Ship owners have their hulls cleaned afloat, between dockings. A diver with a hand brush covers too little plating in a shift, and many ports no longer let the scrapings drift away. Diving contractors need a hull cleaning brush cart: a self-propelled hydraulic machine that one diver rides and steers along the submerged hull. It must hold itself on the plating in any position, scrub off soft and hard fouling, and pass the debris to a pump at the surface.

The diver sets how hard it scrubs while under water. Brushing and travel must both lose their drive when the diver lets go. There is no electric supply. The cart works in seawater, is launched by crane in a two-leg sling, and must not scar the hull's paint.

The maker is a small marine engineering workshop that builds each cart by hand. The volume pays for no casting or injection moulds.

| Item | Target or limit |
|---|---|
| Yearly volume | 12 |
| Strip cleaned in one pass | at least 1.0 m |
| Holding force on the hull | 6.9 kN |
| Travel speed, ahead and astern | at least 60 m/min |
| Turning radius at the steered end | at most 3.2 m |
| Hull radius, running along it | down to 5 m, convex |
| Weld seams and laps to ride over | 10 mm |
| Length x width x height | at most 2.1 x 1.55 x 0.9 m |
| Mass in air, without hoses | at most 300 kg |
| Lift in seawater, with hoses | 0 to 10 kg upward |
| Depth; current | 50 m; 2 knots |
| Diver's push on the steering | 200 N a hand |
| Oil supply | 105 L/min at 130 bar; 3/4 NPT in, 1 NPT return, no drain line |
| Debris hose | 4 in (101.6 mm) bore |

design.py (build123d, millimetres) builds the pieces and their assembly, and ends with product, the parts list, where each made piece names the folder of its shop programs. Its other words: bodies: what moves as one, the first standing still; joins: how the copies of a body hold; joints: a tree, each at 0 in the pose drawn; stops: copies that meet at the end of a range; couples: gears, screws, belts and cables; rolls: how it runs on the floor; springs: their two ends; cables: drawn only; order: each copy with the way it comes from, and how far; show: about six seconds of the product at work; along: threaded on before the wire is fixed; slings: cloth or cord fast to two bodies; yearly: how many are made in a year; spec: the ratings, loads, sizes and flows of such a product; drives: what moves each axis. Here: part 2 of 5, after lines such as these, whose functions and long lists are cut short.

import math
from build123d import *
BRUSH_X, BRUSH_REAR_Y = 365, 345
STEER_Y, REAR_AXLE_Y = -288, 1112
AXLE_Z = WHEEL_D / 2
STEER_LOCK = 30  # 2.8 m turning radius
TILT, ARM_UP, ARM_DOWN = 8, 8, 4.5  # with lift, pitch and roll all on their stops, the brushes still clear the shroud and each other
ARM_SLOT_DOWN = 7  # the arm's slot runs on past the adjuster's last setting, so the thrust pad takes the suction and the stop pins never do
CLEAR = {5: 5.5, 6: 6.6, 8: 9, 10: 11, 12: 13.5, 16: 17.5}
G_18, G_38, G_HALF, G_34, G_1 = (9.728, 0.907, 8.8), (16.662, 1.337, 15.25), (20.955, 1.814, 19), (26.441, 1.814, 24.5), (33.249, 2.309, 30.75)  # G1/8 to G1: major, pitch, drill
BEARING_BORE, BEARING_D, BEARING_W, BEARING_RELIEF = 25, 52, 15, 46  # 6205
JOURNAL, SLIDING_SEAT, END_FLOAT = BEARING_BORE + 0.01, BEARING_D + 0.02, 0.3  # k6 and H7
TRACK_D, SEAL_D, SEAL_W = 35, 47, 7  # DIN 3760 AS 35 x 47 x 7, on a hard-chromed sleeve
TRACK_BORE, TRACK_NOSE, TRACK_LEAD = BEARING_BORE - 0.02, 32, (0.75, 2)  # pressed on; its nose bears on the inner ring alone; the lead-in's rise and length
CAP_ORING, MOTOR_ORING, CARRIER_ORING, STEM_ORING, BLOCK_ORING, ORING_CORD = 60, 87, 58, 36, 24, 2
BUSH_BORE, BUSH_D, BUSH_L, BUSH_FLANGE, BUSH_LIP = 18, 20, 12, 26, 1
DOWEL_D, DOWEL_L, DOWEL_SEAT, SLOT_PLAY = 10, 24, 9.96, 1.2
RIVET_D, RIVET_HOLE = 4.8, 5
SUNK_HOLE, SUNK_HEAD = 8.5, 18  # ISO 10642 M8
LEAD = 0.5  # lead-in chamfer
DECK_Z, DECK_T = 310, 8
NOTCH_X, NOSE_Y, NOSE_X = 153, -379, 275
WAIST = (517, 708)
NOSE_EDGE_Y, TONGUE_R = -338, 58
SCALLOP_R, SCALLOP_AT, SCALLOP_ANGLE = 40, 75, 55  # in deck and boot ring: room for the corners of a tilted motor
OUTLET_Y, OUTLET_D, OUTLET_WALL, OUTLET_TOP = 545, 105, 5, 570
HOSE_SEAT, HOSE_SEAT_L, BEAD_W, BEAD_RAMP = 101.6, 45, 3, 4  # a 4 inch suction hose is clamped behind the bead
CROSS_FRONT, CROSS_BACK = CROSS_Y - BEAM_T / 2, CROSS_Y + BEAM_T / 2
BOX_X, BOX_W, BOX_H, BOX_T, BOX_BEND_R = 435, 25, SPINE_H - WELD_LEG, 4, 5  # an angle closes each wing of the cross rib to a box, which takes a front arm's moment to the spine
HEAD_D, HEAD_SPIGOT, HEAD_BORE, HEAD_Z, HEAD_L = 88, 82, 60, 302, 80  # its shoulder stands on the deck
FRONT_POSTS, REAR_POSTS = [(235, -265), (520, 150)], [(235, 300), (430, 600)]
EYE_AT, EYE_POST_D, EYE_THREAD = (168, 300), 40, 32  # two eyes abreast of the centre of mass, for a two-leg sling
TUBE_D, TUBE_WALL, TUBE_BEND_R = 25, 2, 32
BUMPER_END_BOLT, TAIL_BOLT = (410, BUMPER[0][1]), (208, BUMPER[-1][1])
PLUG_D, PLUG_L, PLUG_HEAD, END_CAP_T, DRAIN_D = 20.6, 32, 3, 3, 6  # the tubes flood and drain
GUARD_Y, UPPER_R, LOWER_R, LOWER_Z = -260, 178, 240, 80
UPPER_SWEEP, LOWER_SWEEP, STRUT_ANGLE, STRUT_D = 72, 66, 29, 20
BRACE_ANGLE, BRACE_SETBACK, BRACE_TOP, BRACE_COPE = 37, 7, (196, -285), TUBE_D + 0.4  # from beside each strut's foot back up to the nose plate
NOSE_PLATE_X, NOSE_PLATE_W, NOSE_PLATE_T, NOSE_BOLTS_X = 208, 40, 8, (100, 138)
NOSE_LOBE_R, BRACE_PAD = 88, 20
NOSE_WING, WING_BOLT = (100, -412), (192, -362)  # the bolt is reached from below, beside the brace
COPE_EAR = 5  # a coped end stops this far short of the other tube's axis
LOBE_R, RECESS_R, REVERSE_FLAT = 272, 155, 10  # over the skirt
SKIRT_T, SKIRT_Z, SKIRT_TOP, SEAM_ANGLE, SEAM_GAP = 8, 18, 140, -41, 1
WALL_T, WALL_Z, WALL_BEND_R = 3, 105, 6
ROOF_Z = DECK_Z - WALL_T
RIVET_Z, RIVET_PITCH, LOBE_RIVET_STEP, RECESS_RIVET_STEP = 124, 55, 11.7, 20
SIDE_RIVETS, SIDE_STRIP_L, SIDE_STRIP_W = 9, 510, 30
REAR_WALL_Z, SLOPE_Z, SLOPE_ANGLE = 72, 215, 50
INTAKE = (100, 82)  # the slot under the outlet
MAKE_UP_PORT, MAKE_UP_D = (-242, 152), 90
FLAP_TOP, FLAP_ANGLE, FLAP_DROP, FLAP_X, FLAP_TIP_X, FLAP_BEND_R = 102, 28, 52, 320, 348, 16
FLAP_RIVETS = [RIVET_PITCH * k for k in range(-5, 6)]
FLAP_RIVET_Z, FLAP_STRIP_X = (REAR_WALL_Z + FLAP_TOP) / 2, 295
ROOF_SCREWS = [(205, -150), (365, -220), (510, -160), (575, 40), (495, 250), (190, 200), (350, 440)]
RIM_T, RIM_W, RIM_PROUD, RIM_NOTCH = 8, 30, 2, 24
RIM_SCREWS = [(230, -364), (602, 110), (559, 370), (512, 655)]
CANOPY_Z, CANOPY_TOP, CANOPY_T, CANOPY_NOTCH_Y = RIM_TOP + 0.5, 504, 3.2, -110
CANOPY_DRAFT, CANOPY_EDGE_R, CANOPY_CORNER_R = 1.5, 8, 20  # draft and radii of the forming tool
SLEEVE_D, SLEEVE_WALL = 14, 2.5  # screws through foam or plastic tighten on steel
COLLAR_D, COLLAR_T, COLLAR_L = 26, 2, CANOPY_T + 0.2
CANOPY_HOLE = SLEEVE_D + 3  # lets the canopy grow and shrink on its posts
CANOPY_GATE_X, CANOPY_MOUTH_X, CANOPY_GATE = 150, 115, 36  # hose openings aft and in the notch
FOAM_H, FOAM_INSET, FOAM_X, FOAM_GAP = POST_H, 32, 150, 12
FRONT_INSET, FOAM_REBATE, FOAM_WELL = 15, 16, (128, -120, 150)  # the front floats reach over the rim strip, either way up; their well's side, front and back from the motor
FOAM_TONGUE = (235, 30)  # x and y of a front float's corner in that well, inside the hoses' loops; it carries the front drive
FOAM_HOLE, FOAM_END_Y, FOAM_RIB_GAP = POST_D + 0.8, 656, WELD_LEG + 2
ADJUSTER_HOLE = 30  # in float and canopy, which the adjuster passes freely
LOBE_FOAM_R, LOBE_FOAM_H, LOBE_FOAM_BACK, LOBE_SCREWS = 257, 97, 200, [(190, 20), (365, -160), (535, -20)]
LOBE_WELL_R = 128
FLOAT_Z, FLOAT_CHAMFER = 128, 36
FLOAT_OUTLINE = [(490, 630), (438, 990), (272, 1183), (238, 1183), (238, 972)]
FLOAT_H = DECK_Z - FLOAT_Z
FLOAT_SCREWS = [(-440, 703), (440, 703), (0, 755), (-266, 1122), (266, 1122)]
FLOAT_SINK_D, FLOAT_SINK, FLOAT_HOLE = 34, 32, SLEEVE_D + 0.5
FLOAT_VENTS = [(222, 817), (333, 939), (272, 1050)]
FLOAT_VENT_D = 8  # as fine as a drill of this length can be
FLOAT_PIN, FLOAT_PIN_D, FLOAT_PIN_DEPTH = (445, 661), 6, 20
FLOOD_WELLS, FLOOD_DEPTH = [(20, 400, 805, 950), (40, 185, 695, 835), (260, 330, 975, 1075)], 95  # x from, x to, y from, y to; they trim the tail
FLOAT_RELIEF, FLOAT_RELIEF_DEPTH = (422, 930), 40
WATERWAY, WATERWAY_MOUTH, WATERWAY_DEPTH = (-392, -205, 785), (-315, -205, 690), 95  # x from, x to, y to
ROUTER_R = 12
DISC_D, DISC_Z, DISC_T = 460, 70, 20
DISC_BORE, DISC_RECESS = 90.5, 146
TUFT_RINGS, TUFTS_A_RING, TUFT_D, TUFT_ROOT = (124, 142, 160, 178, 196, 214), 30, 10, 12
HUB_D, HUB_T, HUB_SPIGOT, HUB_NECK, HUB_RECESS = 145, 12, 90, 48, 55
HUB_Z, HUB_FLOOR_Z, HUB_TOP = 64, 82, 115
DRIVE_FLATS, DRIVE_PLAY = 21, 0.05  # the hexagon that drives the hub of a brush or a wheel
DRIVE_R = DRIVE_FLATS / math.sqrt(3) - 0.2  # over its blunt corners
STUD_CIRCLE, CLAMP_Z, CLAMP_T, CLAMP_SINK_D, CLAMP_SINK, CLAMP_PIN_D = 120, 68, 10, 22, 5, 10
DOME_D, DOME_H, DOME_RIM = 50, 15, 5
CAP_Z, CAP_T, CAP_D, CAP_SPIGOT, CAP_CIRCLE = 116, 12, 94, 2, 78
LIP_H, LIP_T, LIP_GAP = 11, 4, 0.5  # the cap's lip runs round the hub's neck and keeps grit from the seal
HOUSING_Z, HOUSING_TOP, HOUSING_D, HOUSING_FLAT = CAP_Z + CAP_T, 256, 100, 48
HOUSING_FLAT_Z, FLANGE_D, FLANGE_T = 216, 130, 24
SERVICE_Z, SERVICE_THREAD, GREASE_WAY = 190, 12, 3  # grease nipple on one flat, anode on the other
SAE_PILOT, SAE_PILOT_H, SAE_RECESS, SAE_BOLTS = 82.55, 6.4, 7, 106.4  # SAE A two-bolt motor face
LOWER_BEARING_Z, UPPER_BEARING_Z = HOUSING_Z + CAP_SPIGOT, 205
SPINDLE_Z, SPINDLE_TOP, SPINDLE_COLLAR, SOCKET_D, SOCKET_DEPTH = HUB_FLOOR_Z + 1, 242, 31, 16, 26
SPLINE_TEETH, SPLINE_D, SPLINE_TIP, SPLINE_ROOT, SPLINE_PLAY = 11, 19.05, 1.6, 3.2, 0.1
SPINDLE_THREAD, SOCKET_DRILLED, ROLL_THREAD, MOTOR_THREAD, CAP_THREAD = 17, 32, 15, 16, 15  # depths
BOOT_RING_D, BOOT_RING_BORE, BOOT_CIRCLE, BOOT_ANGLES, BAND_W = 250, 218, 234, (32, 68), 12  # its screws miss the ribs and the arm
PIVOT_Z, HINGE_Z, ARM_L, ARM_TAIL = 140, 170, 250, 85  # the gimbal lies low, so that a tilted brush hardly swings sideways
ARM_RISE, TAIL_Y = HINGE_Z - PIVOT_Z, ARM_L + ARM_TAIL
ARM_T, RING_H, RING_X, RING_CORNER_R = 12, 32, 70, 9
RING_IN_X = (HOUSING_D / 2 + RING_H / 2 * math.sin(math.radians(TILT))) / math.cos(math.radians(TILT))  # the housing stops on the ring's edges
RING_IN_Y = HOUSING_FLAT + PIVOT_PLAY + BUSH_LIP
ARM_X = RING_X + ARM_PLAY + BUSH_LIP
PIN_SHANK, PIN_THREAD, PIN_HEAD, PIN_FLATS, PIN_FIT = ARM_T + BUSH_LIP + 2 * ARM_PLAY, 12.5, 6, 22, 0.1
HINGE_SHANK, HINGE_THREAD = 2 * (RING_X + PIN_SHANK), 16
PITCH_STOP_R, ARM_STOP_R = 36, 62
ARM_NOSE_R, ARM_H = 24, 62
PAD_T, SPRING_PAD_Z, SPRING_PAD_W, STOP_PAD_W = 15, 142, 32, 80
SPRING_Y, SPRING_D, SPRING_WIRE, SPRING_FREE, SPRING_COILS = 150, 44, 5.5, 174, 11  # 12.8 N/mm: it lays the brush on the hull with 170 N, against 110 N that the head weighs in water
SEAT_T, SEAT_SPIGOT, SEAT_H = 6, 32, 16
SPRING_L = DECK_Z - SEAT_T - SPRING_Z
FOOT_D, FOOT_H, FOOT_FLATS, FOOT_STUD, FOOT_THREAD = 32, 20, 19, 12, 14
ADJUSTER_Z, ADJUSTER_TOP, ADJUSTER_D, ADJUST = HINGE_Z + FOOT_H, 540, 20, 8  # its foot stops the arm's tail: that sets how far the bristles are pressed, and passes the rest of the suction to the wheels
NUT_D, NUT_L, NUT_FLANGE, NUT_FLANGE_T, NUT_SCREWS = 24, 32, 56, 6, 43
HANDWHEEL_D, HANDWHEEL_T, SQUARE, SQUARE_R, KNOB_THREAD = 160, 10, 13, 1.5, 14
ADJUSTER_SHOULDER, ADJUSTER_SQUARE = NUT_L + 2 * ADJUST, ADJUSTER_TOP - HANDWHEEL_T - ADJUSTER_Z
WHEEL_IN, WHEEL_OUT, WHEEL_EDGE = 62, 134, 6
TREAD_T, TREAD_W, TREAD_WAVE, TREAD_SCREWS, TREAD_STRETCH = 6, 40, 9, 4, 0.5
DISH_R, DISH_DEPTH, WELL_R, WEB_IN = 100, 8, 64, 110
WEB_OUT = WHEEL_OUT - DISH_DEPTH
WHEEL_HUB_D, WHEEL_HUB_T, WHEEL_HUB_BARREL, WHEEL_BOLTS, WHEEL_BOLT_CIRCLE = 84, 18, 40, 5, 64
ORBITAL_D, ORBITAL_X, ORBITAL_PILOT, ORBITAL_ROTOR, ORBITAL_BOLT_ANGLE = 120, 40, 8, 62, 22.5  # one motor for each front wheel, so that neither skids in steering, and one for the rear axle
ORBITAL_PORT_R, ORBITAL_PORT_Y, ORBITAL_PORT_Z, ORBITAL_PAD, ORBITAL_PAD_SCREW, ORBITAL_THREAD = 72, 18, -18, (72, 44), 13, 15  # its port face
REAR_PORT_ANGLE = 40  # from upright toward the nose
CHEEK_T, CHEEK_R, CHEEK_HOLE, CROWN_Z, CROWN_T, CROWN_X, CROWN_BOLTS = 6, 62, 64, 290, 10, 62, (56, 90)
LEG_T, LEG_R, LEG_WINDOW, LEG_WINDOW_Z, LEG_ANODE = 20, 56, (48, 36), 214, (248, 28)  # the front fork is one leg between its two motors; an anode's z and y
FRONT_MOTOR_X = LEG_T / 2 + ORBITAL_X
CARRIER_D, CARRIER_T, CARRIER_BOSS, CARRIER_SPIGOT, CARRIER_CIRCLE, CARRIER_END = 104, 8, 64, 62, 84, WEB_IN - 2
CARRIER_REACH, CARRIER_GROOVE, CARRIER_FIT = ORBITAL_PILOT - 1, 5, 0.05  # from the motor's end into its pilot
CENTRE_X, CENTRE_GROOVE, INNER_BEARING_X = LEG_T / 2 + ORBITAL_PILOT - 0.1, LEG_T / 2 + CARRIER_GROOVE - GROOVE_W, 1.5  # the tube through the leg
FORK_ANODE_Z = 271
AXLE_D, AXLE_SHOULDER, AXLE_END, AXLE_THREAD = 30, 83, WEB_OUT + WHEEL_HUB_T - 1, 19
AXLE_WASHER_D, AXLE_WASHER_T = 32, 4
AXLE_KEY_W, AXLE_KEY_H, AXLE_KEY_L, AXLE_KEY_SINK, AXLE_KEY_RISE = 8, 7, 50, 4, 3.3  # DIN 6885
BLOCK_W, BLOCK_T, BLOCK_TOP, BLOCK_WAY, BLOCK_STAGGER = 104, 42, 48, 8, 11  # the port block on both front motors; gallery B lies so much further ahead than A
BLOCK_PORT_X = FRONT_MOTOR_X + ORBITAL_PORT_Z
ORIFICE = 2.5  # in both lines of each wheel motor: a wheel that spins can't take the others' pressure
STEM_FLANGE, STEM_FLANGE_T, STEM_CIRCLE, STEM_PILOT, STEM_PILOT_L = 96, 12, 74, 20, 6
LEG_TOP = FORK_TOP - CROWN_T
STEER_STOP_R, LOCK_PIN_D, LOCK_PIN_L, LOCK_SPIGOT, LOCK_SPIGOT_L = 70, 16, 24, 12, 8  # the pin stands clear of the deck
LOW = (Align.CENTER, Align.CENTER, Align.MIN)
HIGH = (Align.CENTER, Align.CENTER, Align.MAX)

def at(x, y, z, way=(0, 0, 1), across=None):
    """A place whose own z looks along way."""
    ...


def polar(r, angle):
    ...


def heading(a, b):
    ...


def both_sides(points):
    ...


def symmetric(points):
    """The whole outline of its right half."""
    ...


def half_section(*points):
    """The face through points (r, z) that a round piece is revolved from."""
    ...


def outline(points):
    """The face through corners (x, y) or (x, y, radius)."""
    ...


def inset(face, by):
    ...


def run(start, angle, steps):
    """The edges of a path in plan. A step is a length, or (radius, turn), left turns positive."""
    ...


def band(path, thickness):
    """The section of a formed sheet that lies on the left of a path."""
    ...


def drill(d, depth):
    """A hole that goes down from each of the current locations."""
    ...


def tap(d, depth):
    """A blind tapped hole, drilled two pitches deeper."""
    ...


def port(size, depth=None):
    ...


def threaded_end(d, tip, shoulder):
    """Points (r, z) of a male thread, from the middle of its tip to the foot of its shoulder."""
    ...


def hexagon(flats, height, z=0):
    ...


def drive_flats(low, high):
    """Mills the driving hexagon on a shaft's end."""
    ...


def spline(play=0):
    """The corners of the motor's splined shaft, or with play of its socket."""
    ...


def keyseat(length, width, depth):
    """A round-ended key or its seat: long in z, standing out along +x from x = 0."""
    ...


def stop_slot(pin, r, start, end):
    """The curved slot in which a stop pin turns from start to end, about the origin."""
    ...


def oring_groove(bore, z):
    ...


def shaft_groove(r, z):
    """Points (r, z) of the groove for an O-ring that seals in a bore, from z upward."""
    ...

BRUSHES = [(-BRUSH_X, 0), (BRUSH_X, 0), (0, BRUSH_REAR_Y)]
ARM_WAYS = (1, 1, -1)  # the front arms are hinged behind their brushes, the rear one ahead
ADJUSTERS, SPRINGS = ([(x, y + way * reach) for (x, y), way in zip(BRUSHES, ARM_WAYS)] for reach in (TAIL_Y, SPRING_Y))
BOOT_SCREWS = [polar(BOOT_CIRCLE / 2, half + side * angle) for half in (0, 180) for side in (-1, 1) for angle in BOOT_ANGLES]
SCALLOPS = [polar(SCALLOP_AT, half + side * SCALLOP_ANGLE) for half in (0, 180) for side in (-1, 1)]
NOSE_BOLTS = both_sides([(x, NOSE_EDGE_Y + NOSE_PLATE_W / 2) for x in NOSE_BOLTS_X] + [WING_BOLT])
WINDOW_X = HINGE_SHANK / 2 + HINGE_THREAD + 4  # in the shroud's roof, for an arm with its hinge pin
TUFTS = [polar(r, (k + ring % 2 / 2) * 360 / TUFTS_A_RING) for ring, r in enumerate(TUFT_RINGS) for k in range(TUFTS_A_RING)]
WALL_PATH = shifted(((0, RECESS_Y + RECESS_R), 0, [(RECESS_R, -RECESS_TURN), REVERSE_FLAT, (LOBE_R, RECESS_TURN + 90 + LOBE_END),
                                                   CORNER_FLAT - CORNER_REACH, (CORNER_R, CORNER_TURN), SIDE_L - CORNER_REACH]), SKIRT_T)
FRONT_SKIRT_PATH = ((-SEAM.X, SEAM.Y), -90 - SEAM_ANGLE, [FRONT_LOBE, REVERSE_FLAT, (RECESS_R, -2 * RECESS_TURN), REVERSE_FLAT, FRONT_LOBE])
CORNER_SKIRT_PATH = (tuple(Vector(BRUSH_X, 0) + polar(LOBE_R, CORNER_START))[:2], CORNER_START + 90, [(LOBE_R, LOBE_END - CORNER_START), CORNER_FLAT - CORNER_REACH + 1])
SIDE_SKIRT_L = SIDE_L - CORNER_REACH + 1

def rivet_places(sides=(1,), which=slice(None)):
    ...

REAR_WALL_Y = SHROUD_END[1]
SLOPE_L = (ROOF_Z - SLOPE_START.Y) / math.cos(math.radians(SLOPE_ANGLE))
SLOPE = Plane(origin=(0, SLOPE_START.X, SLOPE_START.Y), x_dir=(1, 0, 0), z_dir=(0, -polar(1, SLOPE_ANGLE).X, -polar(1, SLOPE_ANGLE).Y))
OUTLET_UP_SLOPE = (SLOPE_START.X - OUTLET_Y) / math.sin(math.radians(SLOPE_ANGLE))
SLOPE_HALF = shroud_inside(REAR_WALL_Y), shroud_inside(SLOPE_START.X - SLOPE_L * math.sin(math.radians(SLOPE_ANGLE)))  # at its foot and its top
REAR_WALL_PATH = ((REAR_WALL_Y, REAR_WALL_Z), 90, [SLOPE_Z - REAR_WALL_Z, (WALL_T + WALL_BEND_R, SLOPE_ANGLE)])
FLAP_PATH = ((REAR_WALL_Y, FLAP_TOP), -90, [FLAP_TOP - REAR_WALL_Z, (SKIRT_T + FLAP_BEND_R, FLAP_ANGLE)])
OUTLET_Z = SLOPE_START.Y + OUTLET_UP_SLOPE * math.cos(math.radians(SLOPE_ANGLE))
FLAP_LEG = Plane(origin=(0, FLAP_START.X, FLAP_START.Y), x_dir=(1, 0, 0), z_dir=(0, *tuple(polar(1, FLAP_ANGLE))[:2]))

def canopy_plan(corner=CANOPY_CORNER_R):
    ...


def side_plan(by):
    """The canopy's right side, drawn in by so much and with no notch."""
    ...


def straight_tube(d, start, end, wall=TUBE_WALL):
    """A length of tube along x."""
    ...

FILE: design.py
def brace_plane(side):
    """x runs up a brace from the lower hoop, which crosses it aslant in x and z. With it: the hoop's way, and the plate that the brace ends on, in that plane."""
    hoop = polar(side, side * BRACE_ANGLE)
    foot = Vector(0, GUARD_Y, LOWER_Z) + polar(LOWER_R, side * BRACE_ANGLE - 90) - hoop * BRACE_SETBACK
    top = Vector(side * BRACE_TOP[0], BRACE_TOP[1], DECK_Z - NOSE_PLATE_T)
    along = (top - foot).normalized()
    plane = Plane(origin=foot, x_dir=along, z_dir=hoop - along * hoop.dot(along))
    return plane, plane.to_local_coords(foot + hoop), Plane(origin=plane.to_local_coords(top), z_dir=plane.to_local_coords(foot + Vector(0, 0, 1)))


BRACE_DRAIN = at(40, 0, -STRUT_D / 2, (0, 0, -1))


def make_brace_right():
    _, hoop, plate = brace_plane(1)
    with BuildPart() as brace:
        add(straight_tube(STRUT_D, COPE_EAR, plate.origin.X + STRUT_D))
        split(bisect_by=plate, keep=Keep.BOTTOM)
        with Locations(at(0, 0, 0, hoop)):
            Cylinder(BRACE_COPE / 2, 4 * TUBE_D, mode=Mode.SUBTRACT)
        with Locations(BRACE_DRAIN):
            drill(DRAIN_D, STRUT_D / 2)
    return brace.part


def make_brace_left():
    return mirror(make_brace_right(), Plane.XZ)


def make_nose_plate():
    """About the steering axis; its wings carry the upper hoop and the braces, and its slot ends the steering lock."""
    edge, nose, (wing, tip) = NOSE_EDGE_Y - STEER_Y, NOSE_Y - STEER_Y, NOSE_WING
    back, out, pad = edge + NOSE_PLATE_W, BRACE_TOP[0] + BRACE_PAD, BRACE_TOP[1] - STEER_Y + BRACE_PAD
    with BuildPart() as plate:
        with BuildSketch():
            Circle(NOSE_LOBE_R)
            with Locations((0, back)):
                Rectangle(2 * NOSE_LOBE_R, 2 * NOSE_LOBE_R, align=(Align.CENTER, Align.MIN), mode=Mode.SUBTRACT)
            add(outline(symmetric([(wing, edge, 6), (wing, tip - STEER_Y, 4), (NOTCH_X, nose, 10), (NOSE_PLATE_X, nose, 4), (out, back, 10), (out, pad, 6),
                                   (out - 2 * BRACE_PAD, pad, 6), (NOSE_BOLTS_X[-1], back, 10)])))
            Circle(HEAD_SPIGOT / 2 + 7, mode=Mode.SUBTRACT)  # clear of the head tube's weld
            add(stop_slot(LOCK_PIN_D, STEER_STOP_R, -90 - STEER_LOCK, -90 + STEER_LOCK), mode=Mode.SUBTRACT)
        extrude(amount=NOSE_PLATE_T)
        with Locations(*[(x, y - STEER_Y, NOSE_PLATE_T) for x, y in NOSE_BOLTS]):
            drill(CLEAR[8], NOSE_PLATE_T)
    return plate.part


# ================================================================ shroud
def riveted_band(path, thickness, low, high, sides=(1,)):
    with BuildPart() as sheet:
        extrude(Pos(0, 0, low) * band(path, thickness), high - low)
        with Locations(*rivet_places(sides)):
            Cylinder(RIVET_HOLE / 2, 4 * SKIRT_T, mode=Mode.SUBTRACT)
    return sheet.part


def make_shroud_wall_right():
    return riveted_band(WALL_PATH, WALL_T, WALL_Z, ROOF_Z)


def make_shroud_wall_left():
    return mirror(make_shroud_wall_right(), Plane.YZ)


def make_front_skirt():
    return riveted_band(FRONT_SKIRT_PATH, SKIRT_T, SKIRT_Z, SKIRT_TOP, (-1, 1))


def make_corner_skirt_right():
    return riveted_band(CORNER_SKIRT_PATH, SKIRT_T, SKIRT_Z, SKIRT_TOP)


def make_corner_skirt_left():
    return mirror(make_corner_skirt_right(), Plane.YZ)


def make_side_skirt():
    with BuildPart() as skirt:
        Box(SIDE_SKIRT_L, SKIRT_TOP - SKIRT_Z, SKIRT_T, align=(Align.CENTER, Align.MIN, Align.MIN))
        with Locations((0, RIVET_Z - SKIRT_Z, SKIRT_T)), GridLocations(RIVET_PITCH, 0, SIDE_RIVETS, 1):
            drill(RIVET_HOLE, SKIRT_T)
    return skirt.part


def make_side_strip():
    """Backs a side skirt's rivets inside the wall; wall, strip and rivets are all aluminium, so none eats the other."""
    with BuildPart() as strip:
        with BuildSketch():
            RectangleRounded(SIDE_STRIP_L, SIDE_STRIP_W, 3, align=(Align.CENTER, Align.MIN))
        extrude(amount=WALL_T)
        with Locations((0, RIVET_Z - WALL_Z, WALL_T)), GridLocations(RIVET_PITCH, 0, SIDE_RIVETS, 1):
            drill(RIVET_HOLE, WALL_T)
    return strip.part


def make_shroud_roof():
    right = run(*WALL_PATH)
    left = [edge.mirror(Plane.YZ) for edge in right]
    tail = TAIL_Y + STOP_PAD_W / 2 + 5
    with BuildPart() as roof:
        with BuildSketch():
            add(Face(Wire([*right, Edge.make_line(right[-1] @ 1, left[-1] @ 1), *left])))
            for (x, y), way in zip(BRUSHES, ARM_WAYS):  # a window for each head and its arm
                with Locations(Location((x, y), 0 if way > 0 else 180)):
                    Circle(BOOT_RING_D / 2 + 2, mode=Mode.SUBTRACT)
                    add(outline(symmetric([(WINDOW_X, 0), (WINDOW_X, ARM_L + 30), (ARM_X + ARM_T + 2, tail, 5)])), mode=Mode.SUBTRACT)
            with Locations((0, OUTLET_Y + 20)):
                Rectangle(OUTLET_D + 20, OUTLET_D + 50, mode=Mode.SUBTRACT)
        extrude(amount=WALL_T, dir=(0, 0, 1))
        with Locations(*[(x, y, WALL_T) for x, y in both_sides(ROOF_SCREWS)]):
            drill(CLEAR[6], WALL_T)
        with Locations(*[(x, y, WALL_T) for x, y in both_sides(LOBE_SCREWS)]):
            drill(CLEAR[8], WALL_T)
    return roof.part


def make_rear_wall():
    half, top = SLOPE_HALF
    with BuildPart() as wall:
        extrude(Plane.YZ * band(REAR_WALL_PATH, WALL_T), half, both=True)
        with BuildSketch(SLOPE):
            Polygon((-half, 0), (half, 0), (top, SLOPE_L), (-top, SLOPE_L), align=None)
            with Locations((0, OUTLET_UP_SLOPE)):
                SlotOverall(*INTAKE, rotation=90, mode=Mode.SUBTRACT)
        extrude(amount=WALL_T)
        with Locations(at(MAKE_UP_PORT[0], REAR_WALL_Y, MAKE_UP_PORT[1], (0, 1, 0))):
            drill(MAKE_UP_D, WALL_T)
        with Locations(*[at(x, REAR_WALL_Y, FLAP_RIVET_Z, (0, 1, 0)) for x in FLAP_RIVETS]):
            drill(RIVET_HOLE, WALL_T)
    return wall.part


def hose_seat():
    """Points (r, z) of the groove behind the outlet's bead, from the top down."""
    r, seat, bead = OUTLET_D / 2, HOSE_SEAT / 2, OUTLET_TOP - OUTLET_Z - BEAD_RAMP - BEAD_W
    return [(r, bead), (seat, bead - BEAD_RAMP), (seat, bead - BEAD_RAMP - HOSE_SEAT_L), (r, bead - 2 * BEAD_RAMP - HOSE_SEAT_L)]


def make_outlet():
    """Its mitred end stands on the sloping wall."""
    r, bore, top = OUTLET_D / 2, OUTLET_D / 2 - OUTLET_WALL, OUTLET_TOP - OUTLET_Z
    with BuildPart() as tube:
        revolve(half_section((bore, -OUTLET_D), (bore, top - LEAD), (bore + LEAD, top), (HOSE_SEAT / 2, top), (r, top - BEAD_RAMP), *hose_seat(), (r, -OUTLET_D)), Axis.Z)
        split(bisect_by=Plane(origin=(0, 0, 0), z_dir=(0, *tuple(polar(1, SLOPE_ANGLE))[:2])), keep=Keep.TOP)
    return tube.part


def make_rear_flap():
    with BuildPart() as flap:
        extrude(Plane.YZ * band(FLAP_PATH, SKIRT_T), FLAP_X, both=True)
        with BuildSketch(FLAP_LEG):
            Polygon((-FLAP_X, 0), (FLAP_X, 0), (FLAP_TIP_X, FLAP_DROP), (-FLAP_TIP_X, FLAP_DROP), align=None)
        extrude(amount=SKIRT_T)
        with Locations(*[at(x, REAR_WALL_Y, FLAP_RIVET_Z, (0, -1, 0)) for x in FLAP_RIVETS]):
            drill(RIVET_HOLE, SKIRT_T)
    return flap.part


def make_flap_strip():
    with BuildPart() as strip:
        with BuildSketch():
            RectangleRounded(2 * FLAP_STRIP_X, FLAP_TOP - REAR_WALL_Z, 3)
        extrude(amount=WALL_T)
        with Locations(*[(x, 0, WALL_T) for x in FLAP_RIVETS]):
            drill(RIVET_HOLE, WALL_T)
    return strip.part


# ================================================================ floats and canopy
def canopy_form(wall=0):
    """The canopy's outside, or with a wall the room in it."""
    plan = inset(canopy_plan(), wall) if wall else canopy_plan()
    with BuildPart() as form:
        extrude(plan, CANOPY_TOP - CANOPY_Z - wall, taper=CANOPY_DRAFT)
        fillet(form.faces().sort_by(Axis.Z)[-1].edges(), CANOPY_EDGE_R - wall)
    return form.part


def canopy_gates():
    """The hose openings, in plan."""
    return [outline(symmetric([(half, y - CANOPY_GATE / 2, ROUTER_R), (half, y + CANOPY_GATE / 2, ROUTER_R)])) for y, half in ((WAIST[1], CANOPY_GATE_X), (CANOPY_NOTCH_Y, CANOPY_MOUTH_X))]


def canopy_holes():
    return [(p, CANOPY_HOLE) for p in both_sides(FRONT_POSTS + REAR_POSTS)] + [(p, ADJUSTER_HOLE) for p in ADJUSTERS] + [(p, EYE_POST_D + 2) for p in both_sides([EYE_AT])] + [((0, OUTLET_Y), OUTLET_D + 3)]


def make_canopy():
    with BuildPart() as canopy:
        add(canopy_form())
        add(canopy_form(CANOPY_T), mode=Mode.SUBTRACT)
        extrude(canopy_gates(), CANOPY_TOP - CANOPY_Z, mode=Mode.SUBTRACT)
        for (x, y), d in canopy_holes():
            with Locations((x, y, CANOPY_TOP - CANOPY_Z)):
                drill(d, CANOPY_T)
    return canopy.part


def make_canopy_collar():
    """Its screw clamps it to the post, and the canopy is free to move under its flange."""
    r, bore, flange = SLEEVE_D / 2, SLEEVE_D / 2 - SLEEVE_WALL, COLLAR_D / 2
    with BuildPart() as collar:
        revolve(half_section((bore, -COLLAR_L), (r, -COLLAR_L), (r, 0), (flange, 0), (flange, COLLAR_T - LEAD), (flange - LEAD, COLLAR_T), (bore, COLLAR_T)), Axis.Z)
    return collar.part


def make_sleeve(length):
    with BuildPart() as sleeve:
        add(straight_tube(SLEEVE_D, 0, length, SLEEVE_WALL))
    return sleeve.part


def make_lobe_sleeve():
    return make_sleeve(LOBE_FOAM_H)


def make_float_sleeve():
    return make_sleeve(FLOAT_H - FLOAT_SINK)


def make_rim_strip():
    with BuildPart() as strip:
        with BuildSketch():
            add(side_plan(-RIM_PROUD))
            add(side_plan(RIM_W - RIM_PROUD), mode=Mode.SUBTRACT)
            add(outline([(NOTCH_X, NOSE_Y - 10), (700, NOSE_Y - 10), (700, WAIST[1] + 10), (WAIST[0] - RIM_W + 2, WAIST[1] + 10), (WAIST[0] - RIM_W + 2, WAIST[1] - 40), (NOTCH_X, WAIST[1] - 40)]), mode=Mode.INTERSECT)
            with Locations(WING_BOLT, BUMPER_END_BOLT):
                Circle(RIM_NOTCH / 2, mode=Mode.SUBTRACT)  # these nuts bear on the deck itself
        extrude(amount=RIM_T)
        with Locations(*[(x, y, RIM_T) for x, y in RIM_SCREWS]):
            drill(CLEAR[6], RIM_T)
    return strip.part


def foam_plan(corners, by=FOAM_INSET):
    with BuildSketch() as plan:
        add(side_plan(by))
        add(outline(corners), mode=Mode.INTERSECT)
    return plan.sketch


def make_front_float():
    notch, back, nose, (side, ahead, aft) = NOTCH_X + FOAM_GAP, CROSS_FRONT - FOAM_RIB_GAP, NOSE_Y + FRONT_INSET, FOAM_WELL
    corners = [(notch, nose, 10), (700, nose), (700, back), (notch, back), (notch, FOAM_TONGUE[1]), (*FOAM_TONGUE, 30), (FOAM_TONGUE[0], aft, 30),
               (BRUSH_X + side, aft, 100), (BRUSH_X + side, ahead, 100), (notch, ahead)]
    with BuildPart() as block:
        extrude(foam_plan(corners), FOAM_H)
        extrude(Pos(0, 0, FOAM_REBATE) * foam_plan(corners, FRONT_INSET), FOAM_H - 2 * FOAM_REBATE)
        with Locations(*[(x, y, FOAM_H) for x, y in FRONT_POSTS]):
            drill(FOAM_HOLE, FOAM_H)
    return block.part


def make_middle_float():
    front, step, (x, y), r = CROSS_BACK + FOAM_RIB_GAP, BOX_X + FOAM_GAP, EYE_AT, EYE_POST_D / 2 + 6
    notch = [(FOAM_X, y + r), (x + r, y + r, r - 1), (x + r, front + BOX_W), (step, front + BOX_W, ROUTER_R)]  # round an eye's post and a box angle
    with BuildPart() as block:
        extrude(foam_plan([(step, front), (700, front), (700, FOAM_END_Y), (FOAM_X, FOAM_END_Y), *notch]), FOAM_H)
        with Locations(*[(x, y, FOAM_H) for x, y in REAR_POSTS]):
            drill(FOAM_HOLE, FOAM_H)
        with Locations((*ADJUSTERS[1], FOAM_H)):
            drill(ADJUSTER_HOLE, FOAM_H)
    return block.part


def lobe_float_holes():
    """For its own screws, and for reaching those of the roof."""
    return [(p, FLOAT_HOLE) for p in LOBE_SCREWS] + [(p, FOAM_HOLE) for p in ROOF_SCREWS if p[1] < LOBE_FOAM_BACK]


def make_lobe_float():
    """A horseshoe under the shroud's roof, round a front brush's head; it carries the nose."""
    with BuildPart() as block:
        with BuildSketch():
            with Locations((BRUSH_X, 0)):
                Circle(LOBE_FOAM_R)
                add(outline(symmetric([(LOBE_WELL_R, -LOBE_WELL_R, LOBE_WELL_R - 8), (LOBE_WELL_R, LOBE_FOAM_BACK), (LOBE_R, LOBE_FOAM_BACK), (LOBE_R, LOBE_R)])), mode=Mode.SUBTRACT)
        extrude(amount=LOBE_FOAM_H)
        for (x, y), d in lobe_float_holes():
            with Locations((x, y, LOBE_FOAM_H)):
                drill(d, LOBE_FOAM_H)
    return block.part


def float_plan():
    (left, right, back), front = WATERWAY_MOUTH, FLOAT_OUTLINE[0][1]
    return outline([*symmetric([*FLOAT_OUTLINE[:-1], (*FLOAT_OUTLINE[-1], ROUTER_R)]), (left, front), (left, back, ROUTER_R), (right, back, ROUTER_R), (right, front)])


def float_facets():
    """The edges of the underside that are chamfered, with the float on their left."""
    right = list(zip(FLOAT_OUTLINE[:2], FLOAT_OUTLINE[1:3]))
    return right + [((-b[0], b[1]), (-a[0], a[1])) for a, b in right]

def float_pockets():
    """In the float's top: the way of the make-up water, a relief at each hip, and the wells that flood."""
    (left, right, back), front, (x, y) = WATERWAY, FLOAT_OUTLINE[0][1] - 30, FLOAT_RELIEF
    pockets = [("the waterway", outline([(left, front), (right, front), (right, back, 30), (left, back, 30)]), WATERWAY_DEPTH)]
    for side in (-1, 1):
        pockets.append(("a relief", outline([(side * x, y, ROUTER_R), (side * (x + 60), y), (side * (x + 60), y + 110), (side * x, y + 110)]), FLOAT_RELIEF_DEPTH))
        pockets += [("a well", outline([(side * a, c, ROUTER_R), (side * b, c, ROUTER_R), (side * b, d, ROUTER_R), (side * a, d, ROUTER_R)]), FLOOD_DEPTH) for a, b, c, d in FLOOD_WELLS]
    return pockets


def make_rear_float():
    with BuildPart() as block:
        extrude(float_plan(), FLOAT_H)
        for a, b in float_facets():
            across = Plane(origin=a, x_dir=polar(1, heading(a, b) + 90), z_dir=polar(1, heading(a, b)))
            extrude(across.offset(-40) * outline([(FLOAT_CHAMFER + 1, -1), (-1, FLOAT_CHAMFER + 1), (-1, -1)]), math.dist(a, b) + 80, mode=Mode.SUBTRACT)
        for _, face, depth in float_pockets():
            extrude(Pos(0, 0, FLOAT_H - depth) * face, depth, mode=Mode.SUBTRACT)
        with Locations(*[at(x, y, 0, (0, 0, -1)) for x, y in FLOAT_SCREWS]):
            drill(FLOAT_SINK_D, FLOAT_SINK)
            drill(FLOAT_HOLE, FLOAT_H)
        with Locations(*[at(x, y, 0, (0, 0, -1)) for x, y in both_sides(FLOAT_VENTS)]):
            drill(FLOAT_VENT_D, FLOAT_H - FLOOD_DEPTH)  # the wells drain here
        with Locations(*[at(x, y, 0, (0, 0, -1)) for x, y in both_sides([FLOAT_PIN])]):
            drill(FLOAT_PIN_D, FLOAT_PIN_DEPTH)
    return block.part


# ================================================================ brush head; its hub, spindle and housing keep their height over the hull
def make_brush_disc():
    with BuildPart() as disc:
        Cylinder(DISC_D / 2, DISC_T, align=LOW)
        Cylinder(DISC_BORE / 2, DISC_T, align=LOW, mode=Mode.SUBTRACT)
        Cylinder(DISC_RECESS / 2, CLAMP_Z + CLAMP_T - DISC_Z, align=LOW, mode=Mode.SUBTRACT)
        with Locations((0, 0, DISC_T)), PolarLocations(STUD_CIRCLE / 2, 4):
            drill(CLEAR[8], DISC_T)
        with Locations(*TUFTS):
            Cylinder(TUFT_D / 2, TUFT_ROOT, align=LOW, mode=Mode.SUBTRACT)
    return disc.part


def make_tuft():
    with BuildPart() as tuft, Locations((0, 0, TUFT_ROOT)):
        Cylinder(TUFT_D / 2, DISC_Z + TUFT_ROOT, align=HIGH)
    return tuft.part


def make_brush_hub():
    bore, seat, top = DRIVE_FLATS / 2, DISC_Z + DISC_T, DISC_Z + DISC_T + HUB_T
    with BuildPart() as hub:
        revolve(half_section((HUB_RECESS / 2 + 1, HUB_Z), (HUB_SPIGOT / 2 - 8, HUB_Z), (HUB_SPIGOT / 2 - 8, HUB_Z + 2), (HUB_SPIGOT / 2 - 1, HUB_Z + 2), (HUB_SPIGOT / 2, HUB_Z + 3),
                             (HUB_SPIGOT / 2, seat), (HUB_D / 2 - LEAD, seat), (HUB_D / 2, seat + LEAD), (HUB_D / 2, top - LEAD), (HUB_D / 2 - LEAD, top), (HUB_NECK / 2, top),
                             (HUB_NECK / 2, HUB_TOP - LEAD), (HUB_NECK / 2 - LEAD, HUB_TOP), (bore + LEAD, HUB_TOP), (bore, HUB_TOP - LEAD), (bore, HUB_FLOOR_Z),
                             (HUB_RECESS / 2, HUB_FLOOR_Z), (HUB_RECESS / 2, HUB_Z + 1)), Axis.Z)
        add(hexagon(DRIVE_FLATS + DRIVE_PLAY, HUB_TOP - HUB_FLOOR_Z, HUB_FLOOR_Z), mode=Mode.SUBTRACT)
        with Locations((0, 0, top)), PolarLocations(STUD_CIRCLE / 2, 4):
            drill(8, HUB_T)
    return hub.part


def make_clamp_ring():
    r, bore = HUB_D / 2, HUB_SPIGOT / 2 + 0.15
    with BuildPart() as ring:
        revolve(half_section((bore, 0), (r - LEAD, 0), (r, LEAD), (r, CLAMP_T - LEAD), (r - LEAD, CLAMP_T), (bore + LEAD, CLAMP_T), (bore, CLAMP_T - LEAD)), Axis.Z)
        with Locations(Rot(180, 0, 0)):
            with PolarLocations(STUD_CIRCLE / 2, 4):
                drill(CLAMP_SINK_D, CLAMP_SINK)
                drill(CLEAR[8], CLAMP_T)
            with PolarLocations(STUD_CIRCLE / 2, 4, 45):
                drill(CLAMP_PIN_D, CLAMP_T)
    return ring.part


def make_dome_cap():
    r, flat = DOME_D / 2, 12
    with BuildPart() as cap:
        with BuildSketch(Plane.XZ):
            with BuildLine():
                Polyline((flat, DOME_H), (0, DOME_H), (0, 0), (r, 0), (r, DOME_RIM))
                RadiusArc((r, DOME_RIM), (flat, DOME_H), -16)
            make_face()
        revolve(axis=Axis.Z)
        with Locations((0, 0, DOME_H)):
            CounterSinkHole(SUNK_HOLE / 2, SUNK_HEAD / 2, counter_sink_angle=90)
    return cap.part


def spindle_section():
    seat, collar, low, step = JOURNAL / 2, SPINDLE_COLLAR / 2, LOWER_BEARING_Z + BEARING_W, HUB_TOP + LEAD
    return half_section((0, SPINDLE_Z), (DRIVE_R - 2, SPINDLE_Z), (DRIVE_R, SPINDLE_Z + 2), (DRIVE_R, step), (seat - 0.3, step), (seat, step + 1), (seat, low), (collar, low),
                        (collar, UPPER_BEARING_Z), (seat, UPPER_BEARING_Z), (seat, SPINDLE_TOP - LEAD), (seat - LEAD, SPINDLE_TOP), (0, SPINDLE_TOP))


def make_spindle():
    with BuildPart() as spindle:
        revolve(spindle_section(), Axis.Z)
        drive_flats(SPINDLE_Z, HUB_TOP + LEAD)
        with Locations((0, 0, SPINDLE_TOP)):
            drill(SOCKET_D, SOCKET_DRILLED)  # with room for the broach's chips
        with BuildSketch(Plane.XY.offset(SPINDLE_TOP)):
            Polygon(*spline(SPLINE_PLAY), align=None)
        extrude(amount=-SOCKET_DEPTH, mode=Mode.SUBTRACT)
        with Locations(at(0, 0, SPINDLE_Z, (0, 0, -1))):
            tap(8, SPINDLE_THREAD)
    return spindle.part


def make_seal_sleeve(length):
    """The hard track of a lip seal. z = 0 bears on a bearing's inner ring, and the hub is clamped on its other end, where the seal comes on."""
    r, bore, nose, (rise, lead) = TRACK_D / 2, TRACK_BORE / 2, TRACK_NOSE / 2, TRACK_LEAD
    with BuildPart() as sleeve:
        revolve(half_section((bore + LEAD, 0), (nose, 0), (r, r - nose), (r, length - lead), (r - rise, length), (bore, length), (bore, LEAD)), Axis.Z)
    return sleeve.part


def make_spindle_sleeve():
    return make_seal_sleeve(LOWER_BEARING_Z - HUB_TOP)


def make_housing():
    """The spindle slides in with both bearings on it; the suction seats the lower one on the cap."""
    r, seat, under, floor = HOUSING_D / 2, SLIDING_SEAT / 2, HOUSING_TOP - FLANGE_T, HOUSING_TOP - SAE_RECESS
    shoulder = UPPER_BEARING_Z + BEARING_W + END_FLOAT
    with BuildPart() as housing:
        revolve(half_section((seat + LEAD, HOUSING_Z), (CAP_D / 2, HOUSING_Z), (r, HOUSING_Z + r - CAP_D / 2), (r, under),
                             (FLANGE_D / 2 - 1, under), (FLANGE_D / 2, under + 1), (FLANGE_D / 2, HOUSING_TOP - 1), (FLANGE_D / 2 - 1, HOUSING_TOP),
                             (SAE_PILOT / 2 + LEAD, HOUSING_TOP), (SAE_PILOT / 2, HOUSING_TOP - LEAD), (SAE_PILOT / 2, floor), (BEARING_RELIEF / 2, floor),
                             (BEARING_RELIEF / 2, shoulder), (seat, shoulder), (seat, HOUSING_Z + LEAD)), Axis.Z)
        revolve(oring_groove(MOTOR_ORING, HOUSING_TOP), Axis.Z, mode=Mode.SUBTRACT)
        with Locations(*[(0, side * (HOUSING_FLAT + 5), HOUSING_FLAT_Z) for side in (-1, 1)]):
            Box(HOUSING_D, 10, HOUSING_FLAT_Z, align=HIGH, mode=Mode.SUBTRACT)
        with Locations(*[at(0, side * HOUSING_FLAT, PIVOT_Z, (0, side, 0)) for side in (-1, 1)]):
            tap(10, ROLL_THREAD)
        with Locations(*[at(0, side * HOUSING_FLAT, SERVICE_Z, (0, side, 0)) for side in (-1, 1)]):
            tap(6, SERVICE_THREAD)
        with Locations(at(0, HOUSING_FLAT, SERVICE_Z, (0, 1, 0))):
            drill(GREASE_WAY, HOUSING_FLAT)
        with Locations((0, 0, HOUSING_TOP)), GridLocations(SAE_BOLTS, 0, 2, 1):
            tap(10, MOTOR_THREAD)
        with Locations(at(0, 0, HOUSING_Z, (0, 0, -1), (1, 0, 0))), PolarLocations(CAP_CIRCLE / 2, 4, 45):
            tap(6, CAP_THREAD)
    return housing.part


def make_seal_cap():
    r, bore, spigot, top = CAP_D / 2, SEAL_D / 2, BEARING_D / 2 - 0.05, CAP_T + CAP_SPIGOT
    lip = HUB_NECK / 2 + LIP_GAP
    with BuildPart() as cap:
        revolve(half_section((bore + LEAD, 0), (lip, 0), (lip, LEAD - LIP_H), (lip + LEAD, -LIP_H), (lip + LIP_T, -LIP_H), (lip + LIP_T, 0),
                             (r - 1, 0), (r, 1), (r, CAP_T), (spigot, CAP_T), (spigot, top - LEAD), (spigot - LEAD, top), (BEARING_RELIEF / 2, top),
                             (BEARING_RELIEF / 2, CAP_T), (bore - 3, CAP_T), (bore - 3, SEAL_W + 0.5), (bore, SEAL_W + 0.5), (bore, LEAD)), Axis.Z)
        revolve(oring_groove(CAP_ORING, CAP_T), Axis.Z, mode=Mode.SUBTRACT)
        with Locations((0, 0, CAP_T)), PolarLocations(CAP_CIRCLE / 2, 4, 45):
            drill(CLEAR[6], CAP_T)
    return cap.part


def make_boot_ring():
    with BuildPart() as ring:
        Cylinder(BOOT_RING_D / 2, WALL_T, align=LOW)
        Hole(BOOT_RING_BORE / 2)
        with Locations(*SCALLOPS):
            Hole(SCALLOP_R)
        with Locations(*BOOT_SCREWS):
            Hole(CLEAR[6] / 2)
    return ring.part


def make_gimbal_ring():
    out_y = RING_IN_Y + ARM_T
    with BuildPart() as ring:
        with BuildSketch():
            RectangleRounded(2 * RING_X, 2 * out_y, 14)
            RectangleRounded(2 * RING_IN_X, 2 * RING_IN_Y, RING_CORNER_R, mode=Mode.SUBTRACT)
        extrude(amount=RING_H / 2, both=True)
        for side in (-1, 1):
            with Locations(at(0, side * out_y, 0, (0, side, 0))):
                drill(BUSH_D, ARM_T)
            with Locations(at(side * RING_X, 0, 0, (side, 0, 0))):
                drill(10, RING_X - RING_IN_X)
            with Locations(at(side * RING_X, PITCH_STOP_R, 0, (side, 0, 0))):
                drill(DOWEL_SEAT, RING_X - RING_IN_X + 1)
    return ring.part


def make_pivot_pin(length=PIN_SHANK, threaded=PIN_THREAD):
    """z = 0 is the shoulder that seats on the tapped piece."""
    r = (BUSH_BORE - PIN_FIT) / 2
    with BuildPart() as pin:
        revolve(half_section(*threaded_end(10, -threaded, 0), (r - LEAD, 0), (r, LEAD), (r, length), (0, length)), Axis.Z)
        add(hexagon(PIN_FLATS, PIN_HEAD, length))
    return pin.part


def make_hinge_pin():
    """Goes through both sides of the arm and both lugs; its nut clamps a washer to the shoulder and leaves the arm free."""
    return make_pivot_pin(HINGE_SHANK, HINGE_THREAD)


def make_arm_side():
    """Its origin is the gimbal pin; x runs to the hinge and on to the adjuster."""
    end, low, high = TAIL_Y + STOP_PAD_W / 2, ARM_RISE - ARM_H / 2, ARM_RISE + ARM_H / 2
    with BuildPart() as side:
        with BuildSketch():
            add(outline([(-ARM_NOSE_R, -ARM_NOSE_R, 20), (ARM_L - 80, low), (ARM_L, low), (end, ARM_RISE - PAD_T - 4, 6), (end, ARM_RISE + PAD_T, 10),
                         (ARM_L + 10, high, 40), (ARM_L - 80, high), (-ARM_NOSE_R, ARM_NOSE_R, 20)]))
            add(stop_slot(DOWEL_D, PITCH_STOP_R, -TILT, TILT), mode=Mode.SUBTRACT)
            with Locations((ARM_L, ARM_RISE)):
                add(stop_slot(BUSH_BORE - PIN_FIT, ARM_STOP_R, 180 - ARM_SLOT_DOWN, 180 + ARM_UP), mode=Mode.SUBTRACT)
        extrude(amount=ARM_T)
        with Locations((0, 0, ARM_T), (ARM_L, ARM_RISE, ARM_T)):
            drill(BUSH_D, ARM_T)
    return side.part


def make_stop_pad():
    with BuildPart() as pad:
        Box(2 * ARM_X, STOP_PAD_W, PAD_T, align=LOW)
    return pad.part


def make_spring_pad():
    with BuildPart() as pad:
        Box(2 * ARM_X, SPRING_PAD_W, PAD_T, align=LOW)
        with Locations((0, 0, PAD_T)):
            drill(8, PAD_T)
    return pad.part


def make_spring():
    with BuildPart() as spring:
        Cylinder(SPRING_D / 2, SPRING_L, align=LOW)
        Cylinder(SPRING_D / 2 - SPRING_WIRE, SPRING_L, align=LOW, mode=Mode.SUBTRACT)
    return spring.part


def make_spring_seat():
    r, spigot, bore = SPRING_D / 2, SEAT_SPIGOT / 2, CLEAR[8] / 2
    with BuildPart() as seat:
        revolve(half_section((bore, 0), (r - LEAD, 0), (r, LEAD), (r, SEAT_T), (spigot, SEAT_T), (spigot, SEAT_H - 6), (spigot - 3, SEAT_H), (bore, SEAT_H)), Axis.Z)
    return seat.part


def make_adjuster_nut():
    r, flange = NUT_D / 2 - 0.03, NUT_FLANGE / 2
    with BuildPart() as nut:
        revolve(half_section((8, 0), (flange - LEAD, 0), (flange, LEAD), (flange, NUT_FLANGE_T), (r, NUT_FLANGE_T), (r, NUT_L - LEAD), (r - LEAD, NUT_L), (8, NUT_L)), Axis.Z)
        with Locations((0, 0, NUT_FLANGE_T)), GridLocations(NUT_SCREWS, 0, 2, 1):
            drill(CLEAR[6], NUT_FLANGE_T)
    return nut.part


def make_adjuster():
    r = ADJUSTER_D / 2
    with BuildPart() as screw:
        revolve(half_section(*threaded_end(16, 0, ADJUSTER_SHOULDER), (r, ADJUSTER_SHOULDER), (r, ADJUSTER_SQUARE), (0, ADJUSTER_SQUARE)), Axis.Z)
        with BuildSketch(Plane.XY.offset(ADJUSTER_SQUARE)):
            RectangleRounded(SQUARE, SQUARE, SQUARE_R)
        extrude(amount=HANDWHEEL_T - 0.5)
        with Locations(at(0, 0, 0, (0, 0, -1))):
            tap(8, FOOT_THREAD)
        with Locations((0, 0, ADJUSTER_SQUARE + HANDWHEEL_T - 0.5)):
            tap(6, KNOB_THREAD)
    return screw.part


def make_handwheel():
    with BuildPart() as wheel:
        with BuildSketch() as star:
            Circle(HANDWHEEL_D / 2)
            with PolarLocations(HANDWHEEL_D / 2 - 6, 6):
                Circle(26, mode=Mode.SUBTRACT)
            fillet(star.vertices(), 5)
            Rectangle(SQUARE + 0.3, SQUARE + 0.3, mode=Mode.SUBTRACT)
        extrude(amount=HANDWHEEL_T)
    return wheel.part


# ================================================================ wheel drives; z is the distance from the centreline
def make_fork_cheek():
    top = CROWN_Z - AXLE_Z
    with BuildPart() as cheek:
        with BuildSketch():
            Circle(CHEEK_R)
            Rectangle(top, 2 * CHEEK_R, align=(Align.MIN, Align.CENTER))
            Circle(CHEEK_HOLE / 2, mode=Mode.SUBTRACT)
        extrude(amount=CHEEK_T)
        with Locations((0, 0, CHEEK_T)), PolarLocations(CARRIER_CIRCLE / 2, 4, REAR_PORT_ANGLE + ORBITAL_BOLT_ANGLE):
            drill(CLEAR[8], CHEEK_T)
        with Locations((FORK_ANODE_Z - AXLE_Z, 0, CHEEK_T)):
            drill(6, CHEEK_T)
    return cheek.part


def make_fork_leg():
    """A motor is bolted to each face; they lie end for end, so their bolts fall between each other."""
    with BuildPart() as leg:
        with BuildSketch():
            Circle(LEG_R)
            Rectangle(LEG_TOP - AXLE_Z, 2 * LEG_R, align=(Align.MIN, Align.CENTER))
            Circle(CARRIER_SPIGOT / 2 + 0.15, mode=Mode.SUBTRACT)
            with Locations((LEG_WINDOW_Z - AXLE_Z, 0)):
                SlotOverall(*LEG_WINDOW, mode=Mode.SUBTRACT)
        extrude(amount=LEG_T)
        with Locations((0, 0, LEG_T)), PolarLocations(CARRIER_CIRCLE / 2, 8, ORBITAL_BOLT_ANGLE):
            drill(8, LEG_T)
        with Locations((LEG_ANODE[0] - AXLE_Z, 0, LEG_T)), GridLocations(0, 2 * LEG_ANODE[1], 1, 2):
            drill(6, LEG_T)
    return leg.part


def crown_plan():
    with BuildSketch() as plan:
        RectangleRounded(2 * CROWN_X, 2 * CHEEK_R, 6)
    return plan.sketch


def make_front_crown():
    """Faced after welding, square to the leg, and screwed to the stem's flange."""
    r, nose = STEM_FLANGE / 2, -STEER_STOP_R - LOCK_PIN_D
    with BuildPart() as crown:
        extrude(outline(symmetric([(LOCK_PIN_D, nose, 10), (r, -STEM_CIRCLE / 2, 20), (r, STEM_CIRCLE / 2, 20), (LEG_T, CHEEK_R, 10)])), CROWN_T)
        with Locations((0, 0, CROWN_T)):
            drill(STEM_PILOT + 0.3, CROWN_T)
            with PolarLocations(STEM_CIRCLE / 2, 4, 45):
                drill(CLEAR[10], CROWN_T)
        with Locations((0, -STEER_STOP_R, CROWN_T)):
            drill(LOCK_SPIGOT + 0.3, CROWN_T)
    return crown.part


def make_lock_pin():
    """Its shoulder stands on the crown, and its spigot is plug-welded from below."""
    r, spigot = LOCK_PIN_D / 2, LOCK_SPIGOT / 2
    with BuildPart() as pin:
        revolve(half_section((0, -LOCK_SPIGOT_L), (spigot - LEAD, -LOCK_SPIGOT_L), (spigot, LEAD - LOCK_SPIGOT_L), (spigot, 0), (r, 0), (r, LOCK_PIN_L - 1), (r - 1, LOCK_PIN_L), (0, LOCK_PIN_L)), Axis.Z)
    return pin.part


def make_rear_crown():
    with BuildPart() as crown:
        extrude(crown_plan(), CROWN_T)
        with Locations((0, 0, CROWN_T)), GridLocations(*CROWN_BOLTS, 2, 2):
            drill(10, CROWN_T)
    return crown.part


def make_isolator():
    """Packs the rear fork, and keeps its stainless face off the aluminium deck."""
    thickness = DECK_Z - CROWN_Z - CROWN_T
    with BuildPart() as pad:
        extrude(crown_plan(), thickness)
        with Locations((0, 0, thickness)), GridLocations(*CROWN_BOLTS, 2, 2):
            drill(CLEAR[10], thickness)
    return pad.part


def axle_end():
    """Points (r, z) from an axle's collar out to the middle of its end."""
    seat, step = JOURNAL / 2, WEB_IN - LEAD
    return [(AXLE_D / 2, AXLE_SHOULDER - LEAD), (AXLE_D / 2 - LEAD, AXLE_SHOULDER), (seat, AXLE_SHOULDER), (seat, step - 1), (seat - 0.3, step), (DRIVE_R, step),
            (DRIVE_R, AXLE_END - 2), (DRIVE_R - 2, AXLE_END), (0, AXLE_END)]


def axle_section():
    return half_section(*axle_end(), *[(r, -z) for r, z in reversed(axle_end())])


def make_axle():
    with BuildPart() as axle:
        revolve(axle_section(), Axis.Z)
        with Locations((AXLE_D / 2 - AXLE_KEY_SINK, 0, 0)):
            add(keyseat(AXLE_KEY_L, AXLE_KEY_W, AXLE_KEY_H), mode=Mode.SUBTRACT)
        drive_flats(WEB_IN - LEAD, AXLE_END)
        drive_flats(-AXLE_END, LEAD - WEB_IN)
        with Locations(*[at(0, 0, side * AXLE_END, (0, 0, side)) for side in (-1, 1)]):
            tap(8, AXLE_THREAD)
    return axle.part


def half_axle_section():
    seat, collar = JOURNAL / 2, INNER_BEARING_X + BEARING_W
    return half_section((0, INNER_BEARING_X), (seat - 0.4, INNER_BEARING_X), (seat, INNER_BEARING_X + 1), (seat, collar), (AXLE_D / 2 - LEAD, collar), (AXLE_D / 2, collar + LEAD), *axle_end())


def make_half_axle():
    """Runs in two bearings, one each side of the motor that is keyed on its collar."""
    with BuildPart() as axle:
        revolve(half_axle_section(), Axis.Z)
        with Locations((AXLE_D / 2 - AXLE_KEY_SINK, 0, FRONT_MOTOR_X)):
            add(keyseat(AXLE_KEY_L, AXLE_KEY_W, AXLE_KEY_H), mode=Mode.SUBTRACT)
        drive_flats(WEB_IN - LEAD, AXLE_END)
        with Locations((0, 0, AXLE_END)):
            tap(8, AXLE_THREAD)
    return axle.part


def make_axle_sleeve():
    return make_seal_sleeve(WEB_IN - AXLE_SHOULDER - BEARING_W)


def make_bearing_carrier(motor=ORBITAL_X, cheek=CHEEK_T):
    """Its spigot goes through the cheek into the pilot at the motor's end, and seals there."""
    face, seat, shoulder, floor = motor + cheek, SLIDING_SEAT / 2, AXLE_SHOULDER + BEARING_W + END_FLOAT, CARRIER_END - LEAD - SEAL_W
    start, r, boss, spigot = motor - CARRIER_REACH, CARRIER_D / 2, CARRIER_BOSS / 2, (CARRIER_SPIGOT - CARRIER_FIT) / 2
    with BuildPart() as carrier:
        revolve(half_section((seat + LEAD, start), (spigot - LEAD, start), (spigot, start + LEAD), *shaft_groove(spigot, motor - CARRIER_GROOVE),
                             (spigot, face), (r, face), (r, face + CARRIER_T - LEAD), (r - LEAD, face + CARRIER_T), (boss, face + CARRIER_T),
                             (boss, CARRIER_END - 2), (boss - 2, CARRIER_END), (SEAL_D / 2 + LEAD, CARRIER_END), (SEAL_D / 2, CARRIER_END - LEAD), (SEAL_D / 2, floor),
                             (SEAL_D / 2 - 3, floor), (SEAL_D / 2 - 3, shoulder + 0.7), (BEARING_RELIEF / 2, shoulder + 0.7), (BEARING_RELIEF / 2, shoulder), (seat, shoulder),
                             (seat, start + LEAD)), Axis.Z)
        with Locations((0, 0, face + CARRIER_T)), PolarLocations(CARRIER_CIRCLE / 2, 4, ORBITAL_BOLT_ANGLE):
            drill(CLEAR[8], CARRIER_T)
    return carrier.part


def make_front_carrier():
    """Lies straight on its motor, inside the wheel."""
    return make_bearing_carrier(FRONT_MOTOR_X + ORBITAL_X, 0)


def make_centre_tube():
    """Goes through the fork leg, lines both front motors up by their pilots, and holds the half axles' inner bearings."""
    r, seat, rib = (CARRIER_SPIGOT - CARRIER_FIT) / 2, SLIDING_SEAT / 2, INNER_BEARING_X - END_FLOAT
    half = [*shaft_groove(r, CENTRE_GROOVE), (r, CENTRE_X - LEAD), (r - LEAD, CENTRE_X), (seat + LEAD, CENTRE_X), (seat, CENTRE_X - LEAD), (seat, rib), (BEARING_RELIEF / 2, rib)]
    with BuildPart() as tube:
        revolve(half_section(*half, *[(x, -z) for x, z in reversed(half)]), Axis.Z)
    return tube.part


def block_inlets():
    """A on the right and B on the left, in the block's top."""
    return [at(side * BLOCK_PORT_X, -BLOCK_T / 2, BLOCK_TOP) for side in (1, -1)]


def block_levels():
    """y and z of the galleries: A joins the motors' upper ports, and B their lower ones."""
    return [((side * BLOCK_STAGGER - BLOCK_T) / 2, side * ORBITAL_PORT_Y) for side in (1, -1)]


def block_galleries():
    return [at(BLOCK_W / 2, y, z, (1, 0, 0)) for y, z in block_levels()]


def block_ways():
    """Each oilway with its diameter and depth: the galleries, the risers from the inlets, and an orifice to each port of the motors."""
    return [*[(place, BLOCK_WAY, (BLOCK_W + BLOCK_WAY) / 2 + BLOCK_PORT_X) for place in block_galleries()],
            *[(at(place.position.X, y, BLOCK_TOP), BLOCK_WAY, BLOCK_TOP - z) for place, (y, z) in zip(block_inlets(), block_levels())],
            *[(at(side * BLOCK_PORT_X, 0, z, (0, 1, 0)), ORIFICE, -y - 2) for y, z in block_levels() for side in (-1, 1)]]


def block_seals():
    return [place for place, d, _ in block_ways() if d == ORIFICE]


def block_screws():
    return [at(side * BLOCK_PORT_X + k * ORBITAL_PAD_SCREW, -BLOCK_T, 0, (0, -1, 0)) for side in (-1, 1) for k in (-1, 1)]


def make_port_block():
    """Puts both front motors in parallel. y = 0 seals on their port faces, and z = 0 is the axle's height."""
    with BuildPart() as block:
        with Locations((0, 0, BLOCK_TOP)):
            Box(BLOCK_W, BLOCK_T, BLOCK_TOP + ORBITAL_PAD[0] / 2, align=(Align.CENTER, Align.MAX, Align.MAX))
        for size, places in ((G_HALF, block_inlets()), (G_18, block_galleries())):
            with Locations(*places):
                port(size)
        for place, d, depth in block_ways():
            with Locations(place):
                drill(d, depth)
        with Locations(*block_screws()):
            drill(CLEAR[8], BLOCK_T)
        with Locations(*block_seals()):
            add(Solid.revolve(oring_groove(BLOCK_ORING, 0), 360, Axis.Z), mode=Mode.SUBTRACT)
    return block.part


def make_wheel_hub():
    """Driven by the axle's hexagon, and clamped on the seal's sleeve."""
    bore, barrel, r, top = DRIVE_FLATS / 2, WHEEL_HUB_BARREL / 2, WHEEL_HUB_D / 2, WEB_OUT + WHEEL_HUB_T
    with BuildPart() as hub:
        revolve(half_section((bore + LEAD, WEB_IN), (barrel - 1, WEB_IN), (barrel, WEB_IN + 1), (barrel, WEB_OUT), (r, WEB_OUT), (r, top - 1), (r - 1, top),
                             (bore, top), (bore, WEB_IN + LEAD)), Axis.Z)
        add(hexagon(DRIVE_FLATS + DRIVE_PLAY, top - WEB_IN, WEB_IN), mode=Mode.SUBTRACT)
        with Locations((0, 0, top)), PolarLocations(WHEEL_BOLT_CIRCLE / 2, WHEEL_BOLTS):
            drill(CLEAR[8], WHEEL_HUB_T)
    return hub.part


def make_axle_washer():
    with BuildPart() as washer:
        Cylinder(AXLE_WASHER_D / 2, AXLE_WASHER_T, align=LOW)
        Hole(CLEAR[8] / 2)
    return washer.part


def tread_screw_places(r):
    return [at(*tuple(polar(r, a))[:2], (WHEEL_IN + WHEEL_OUT) / 2, polar(1, a)) for a in range(0, 360, 360 // TREAD_SCREWS)]
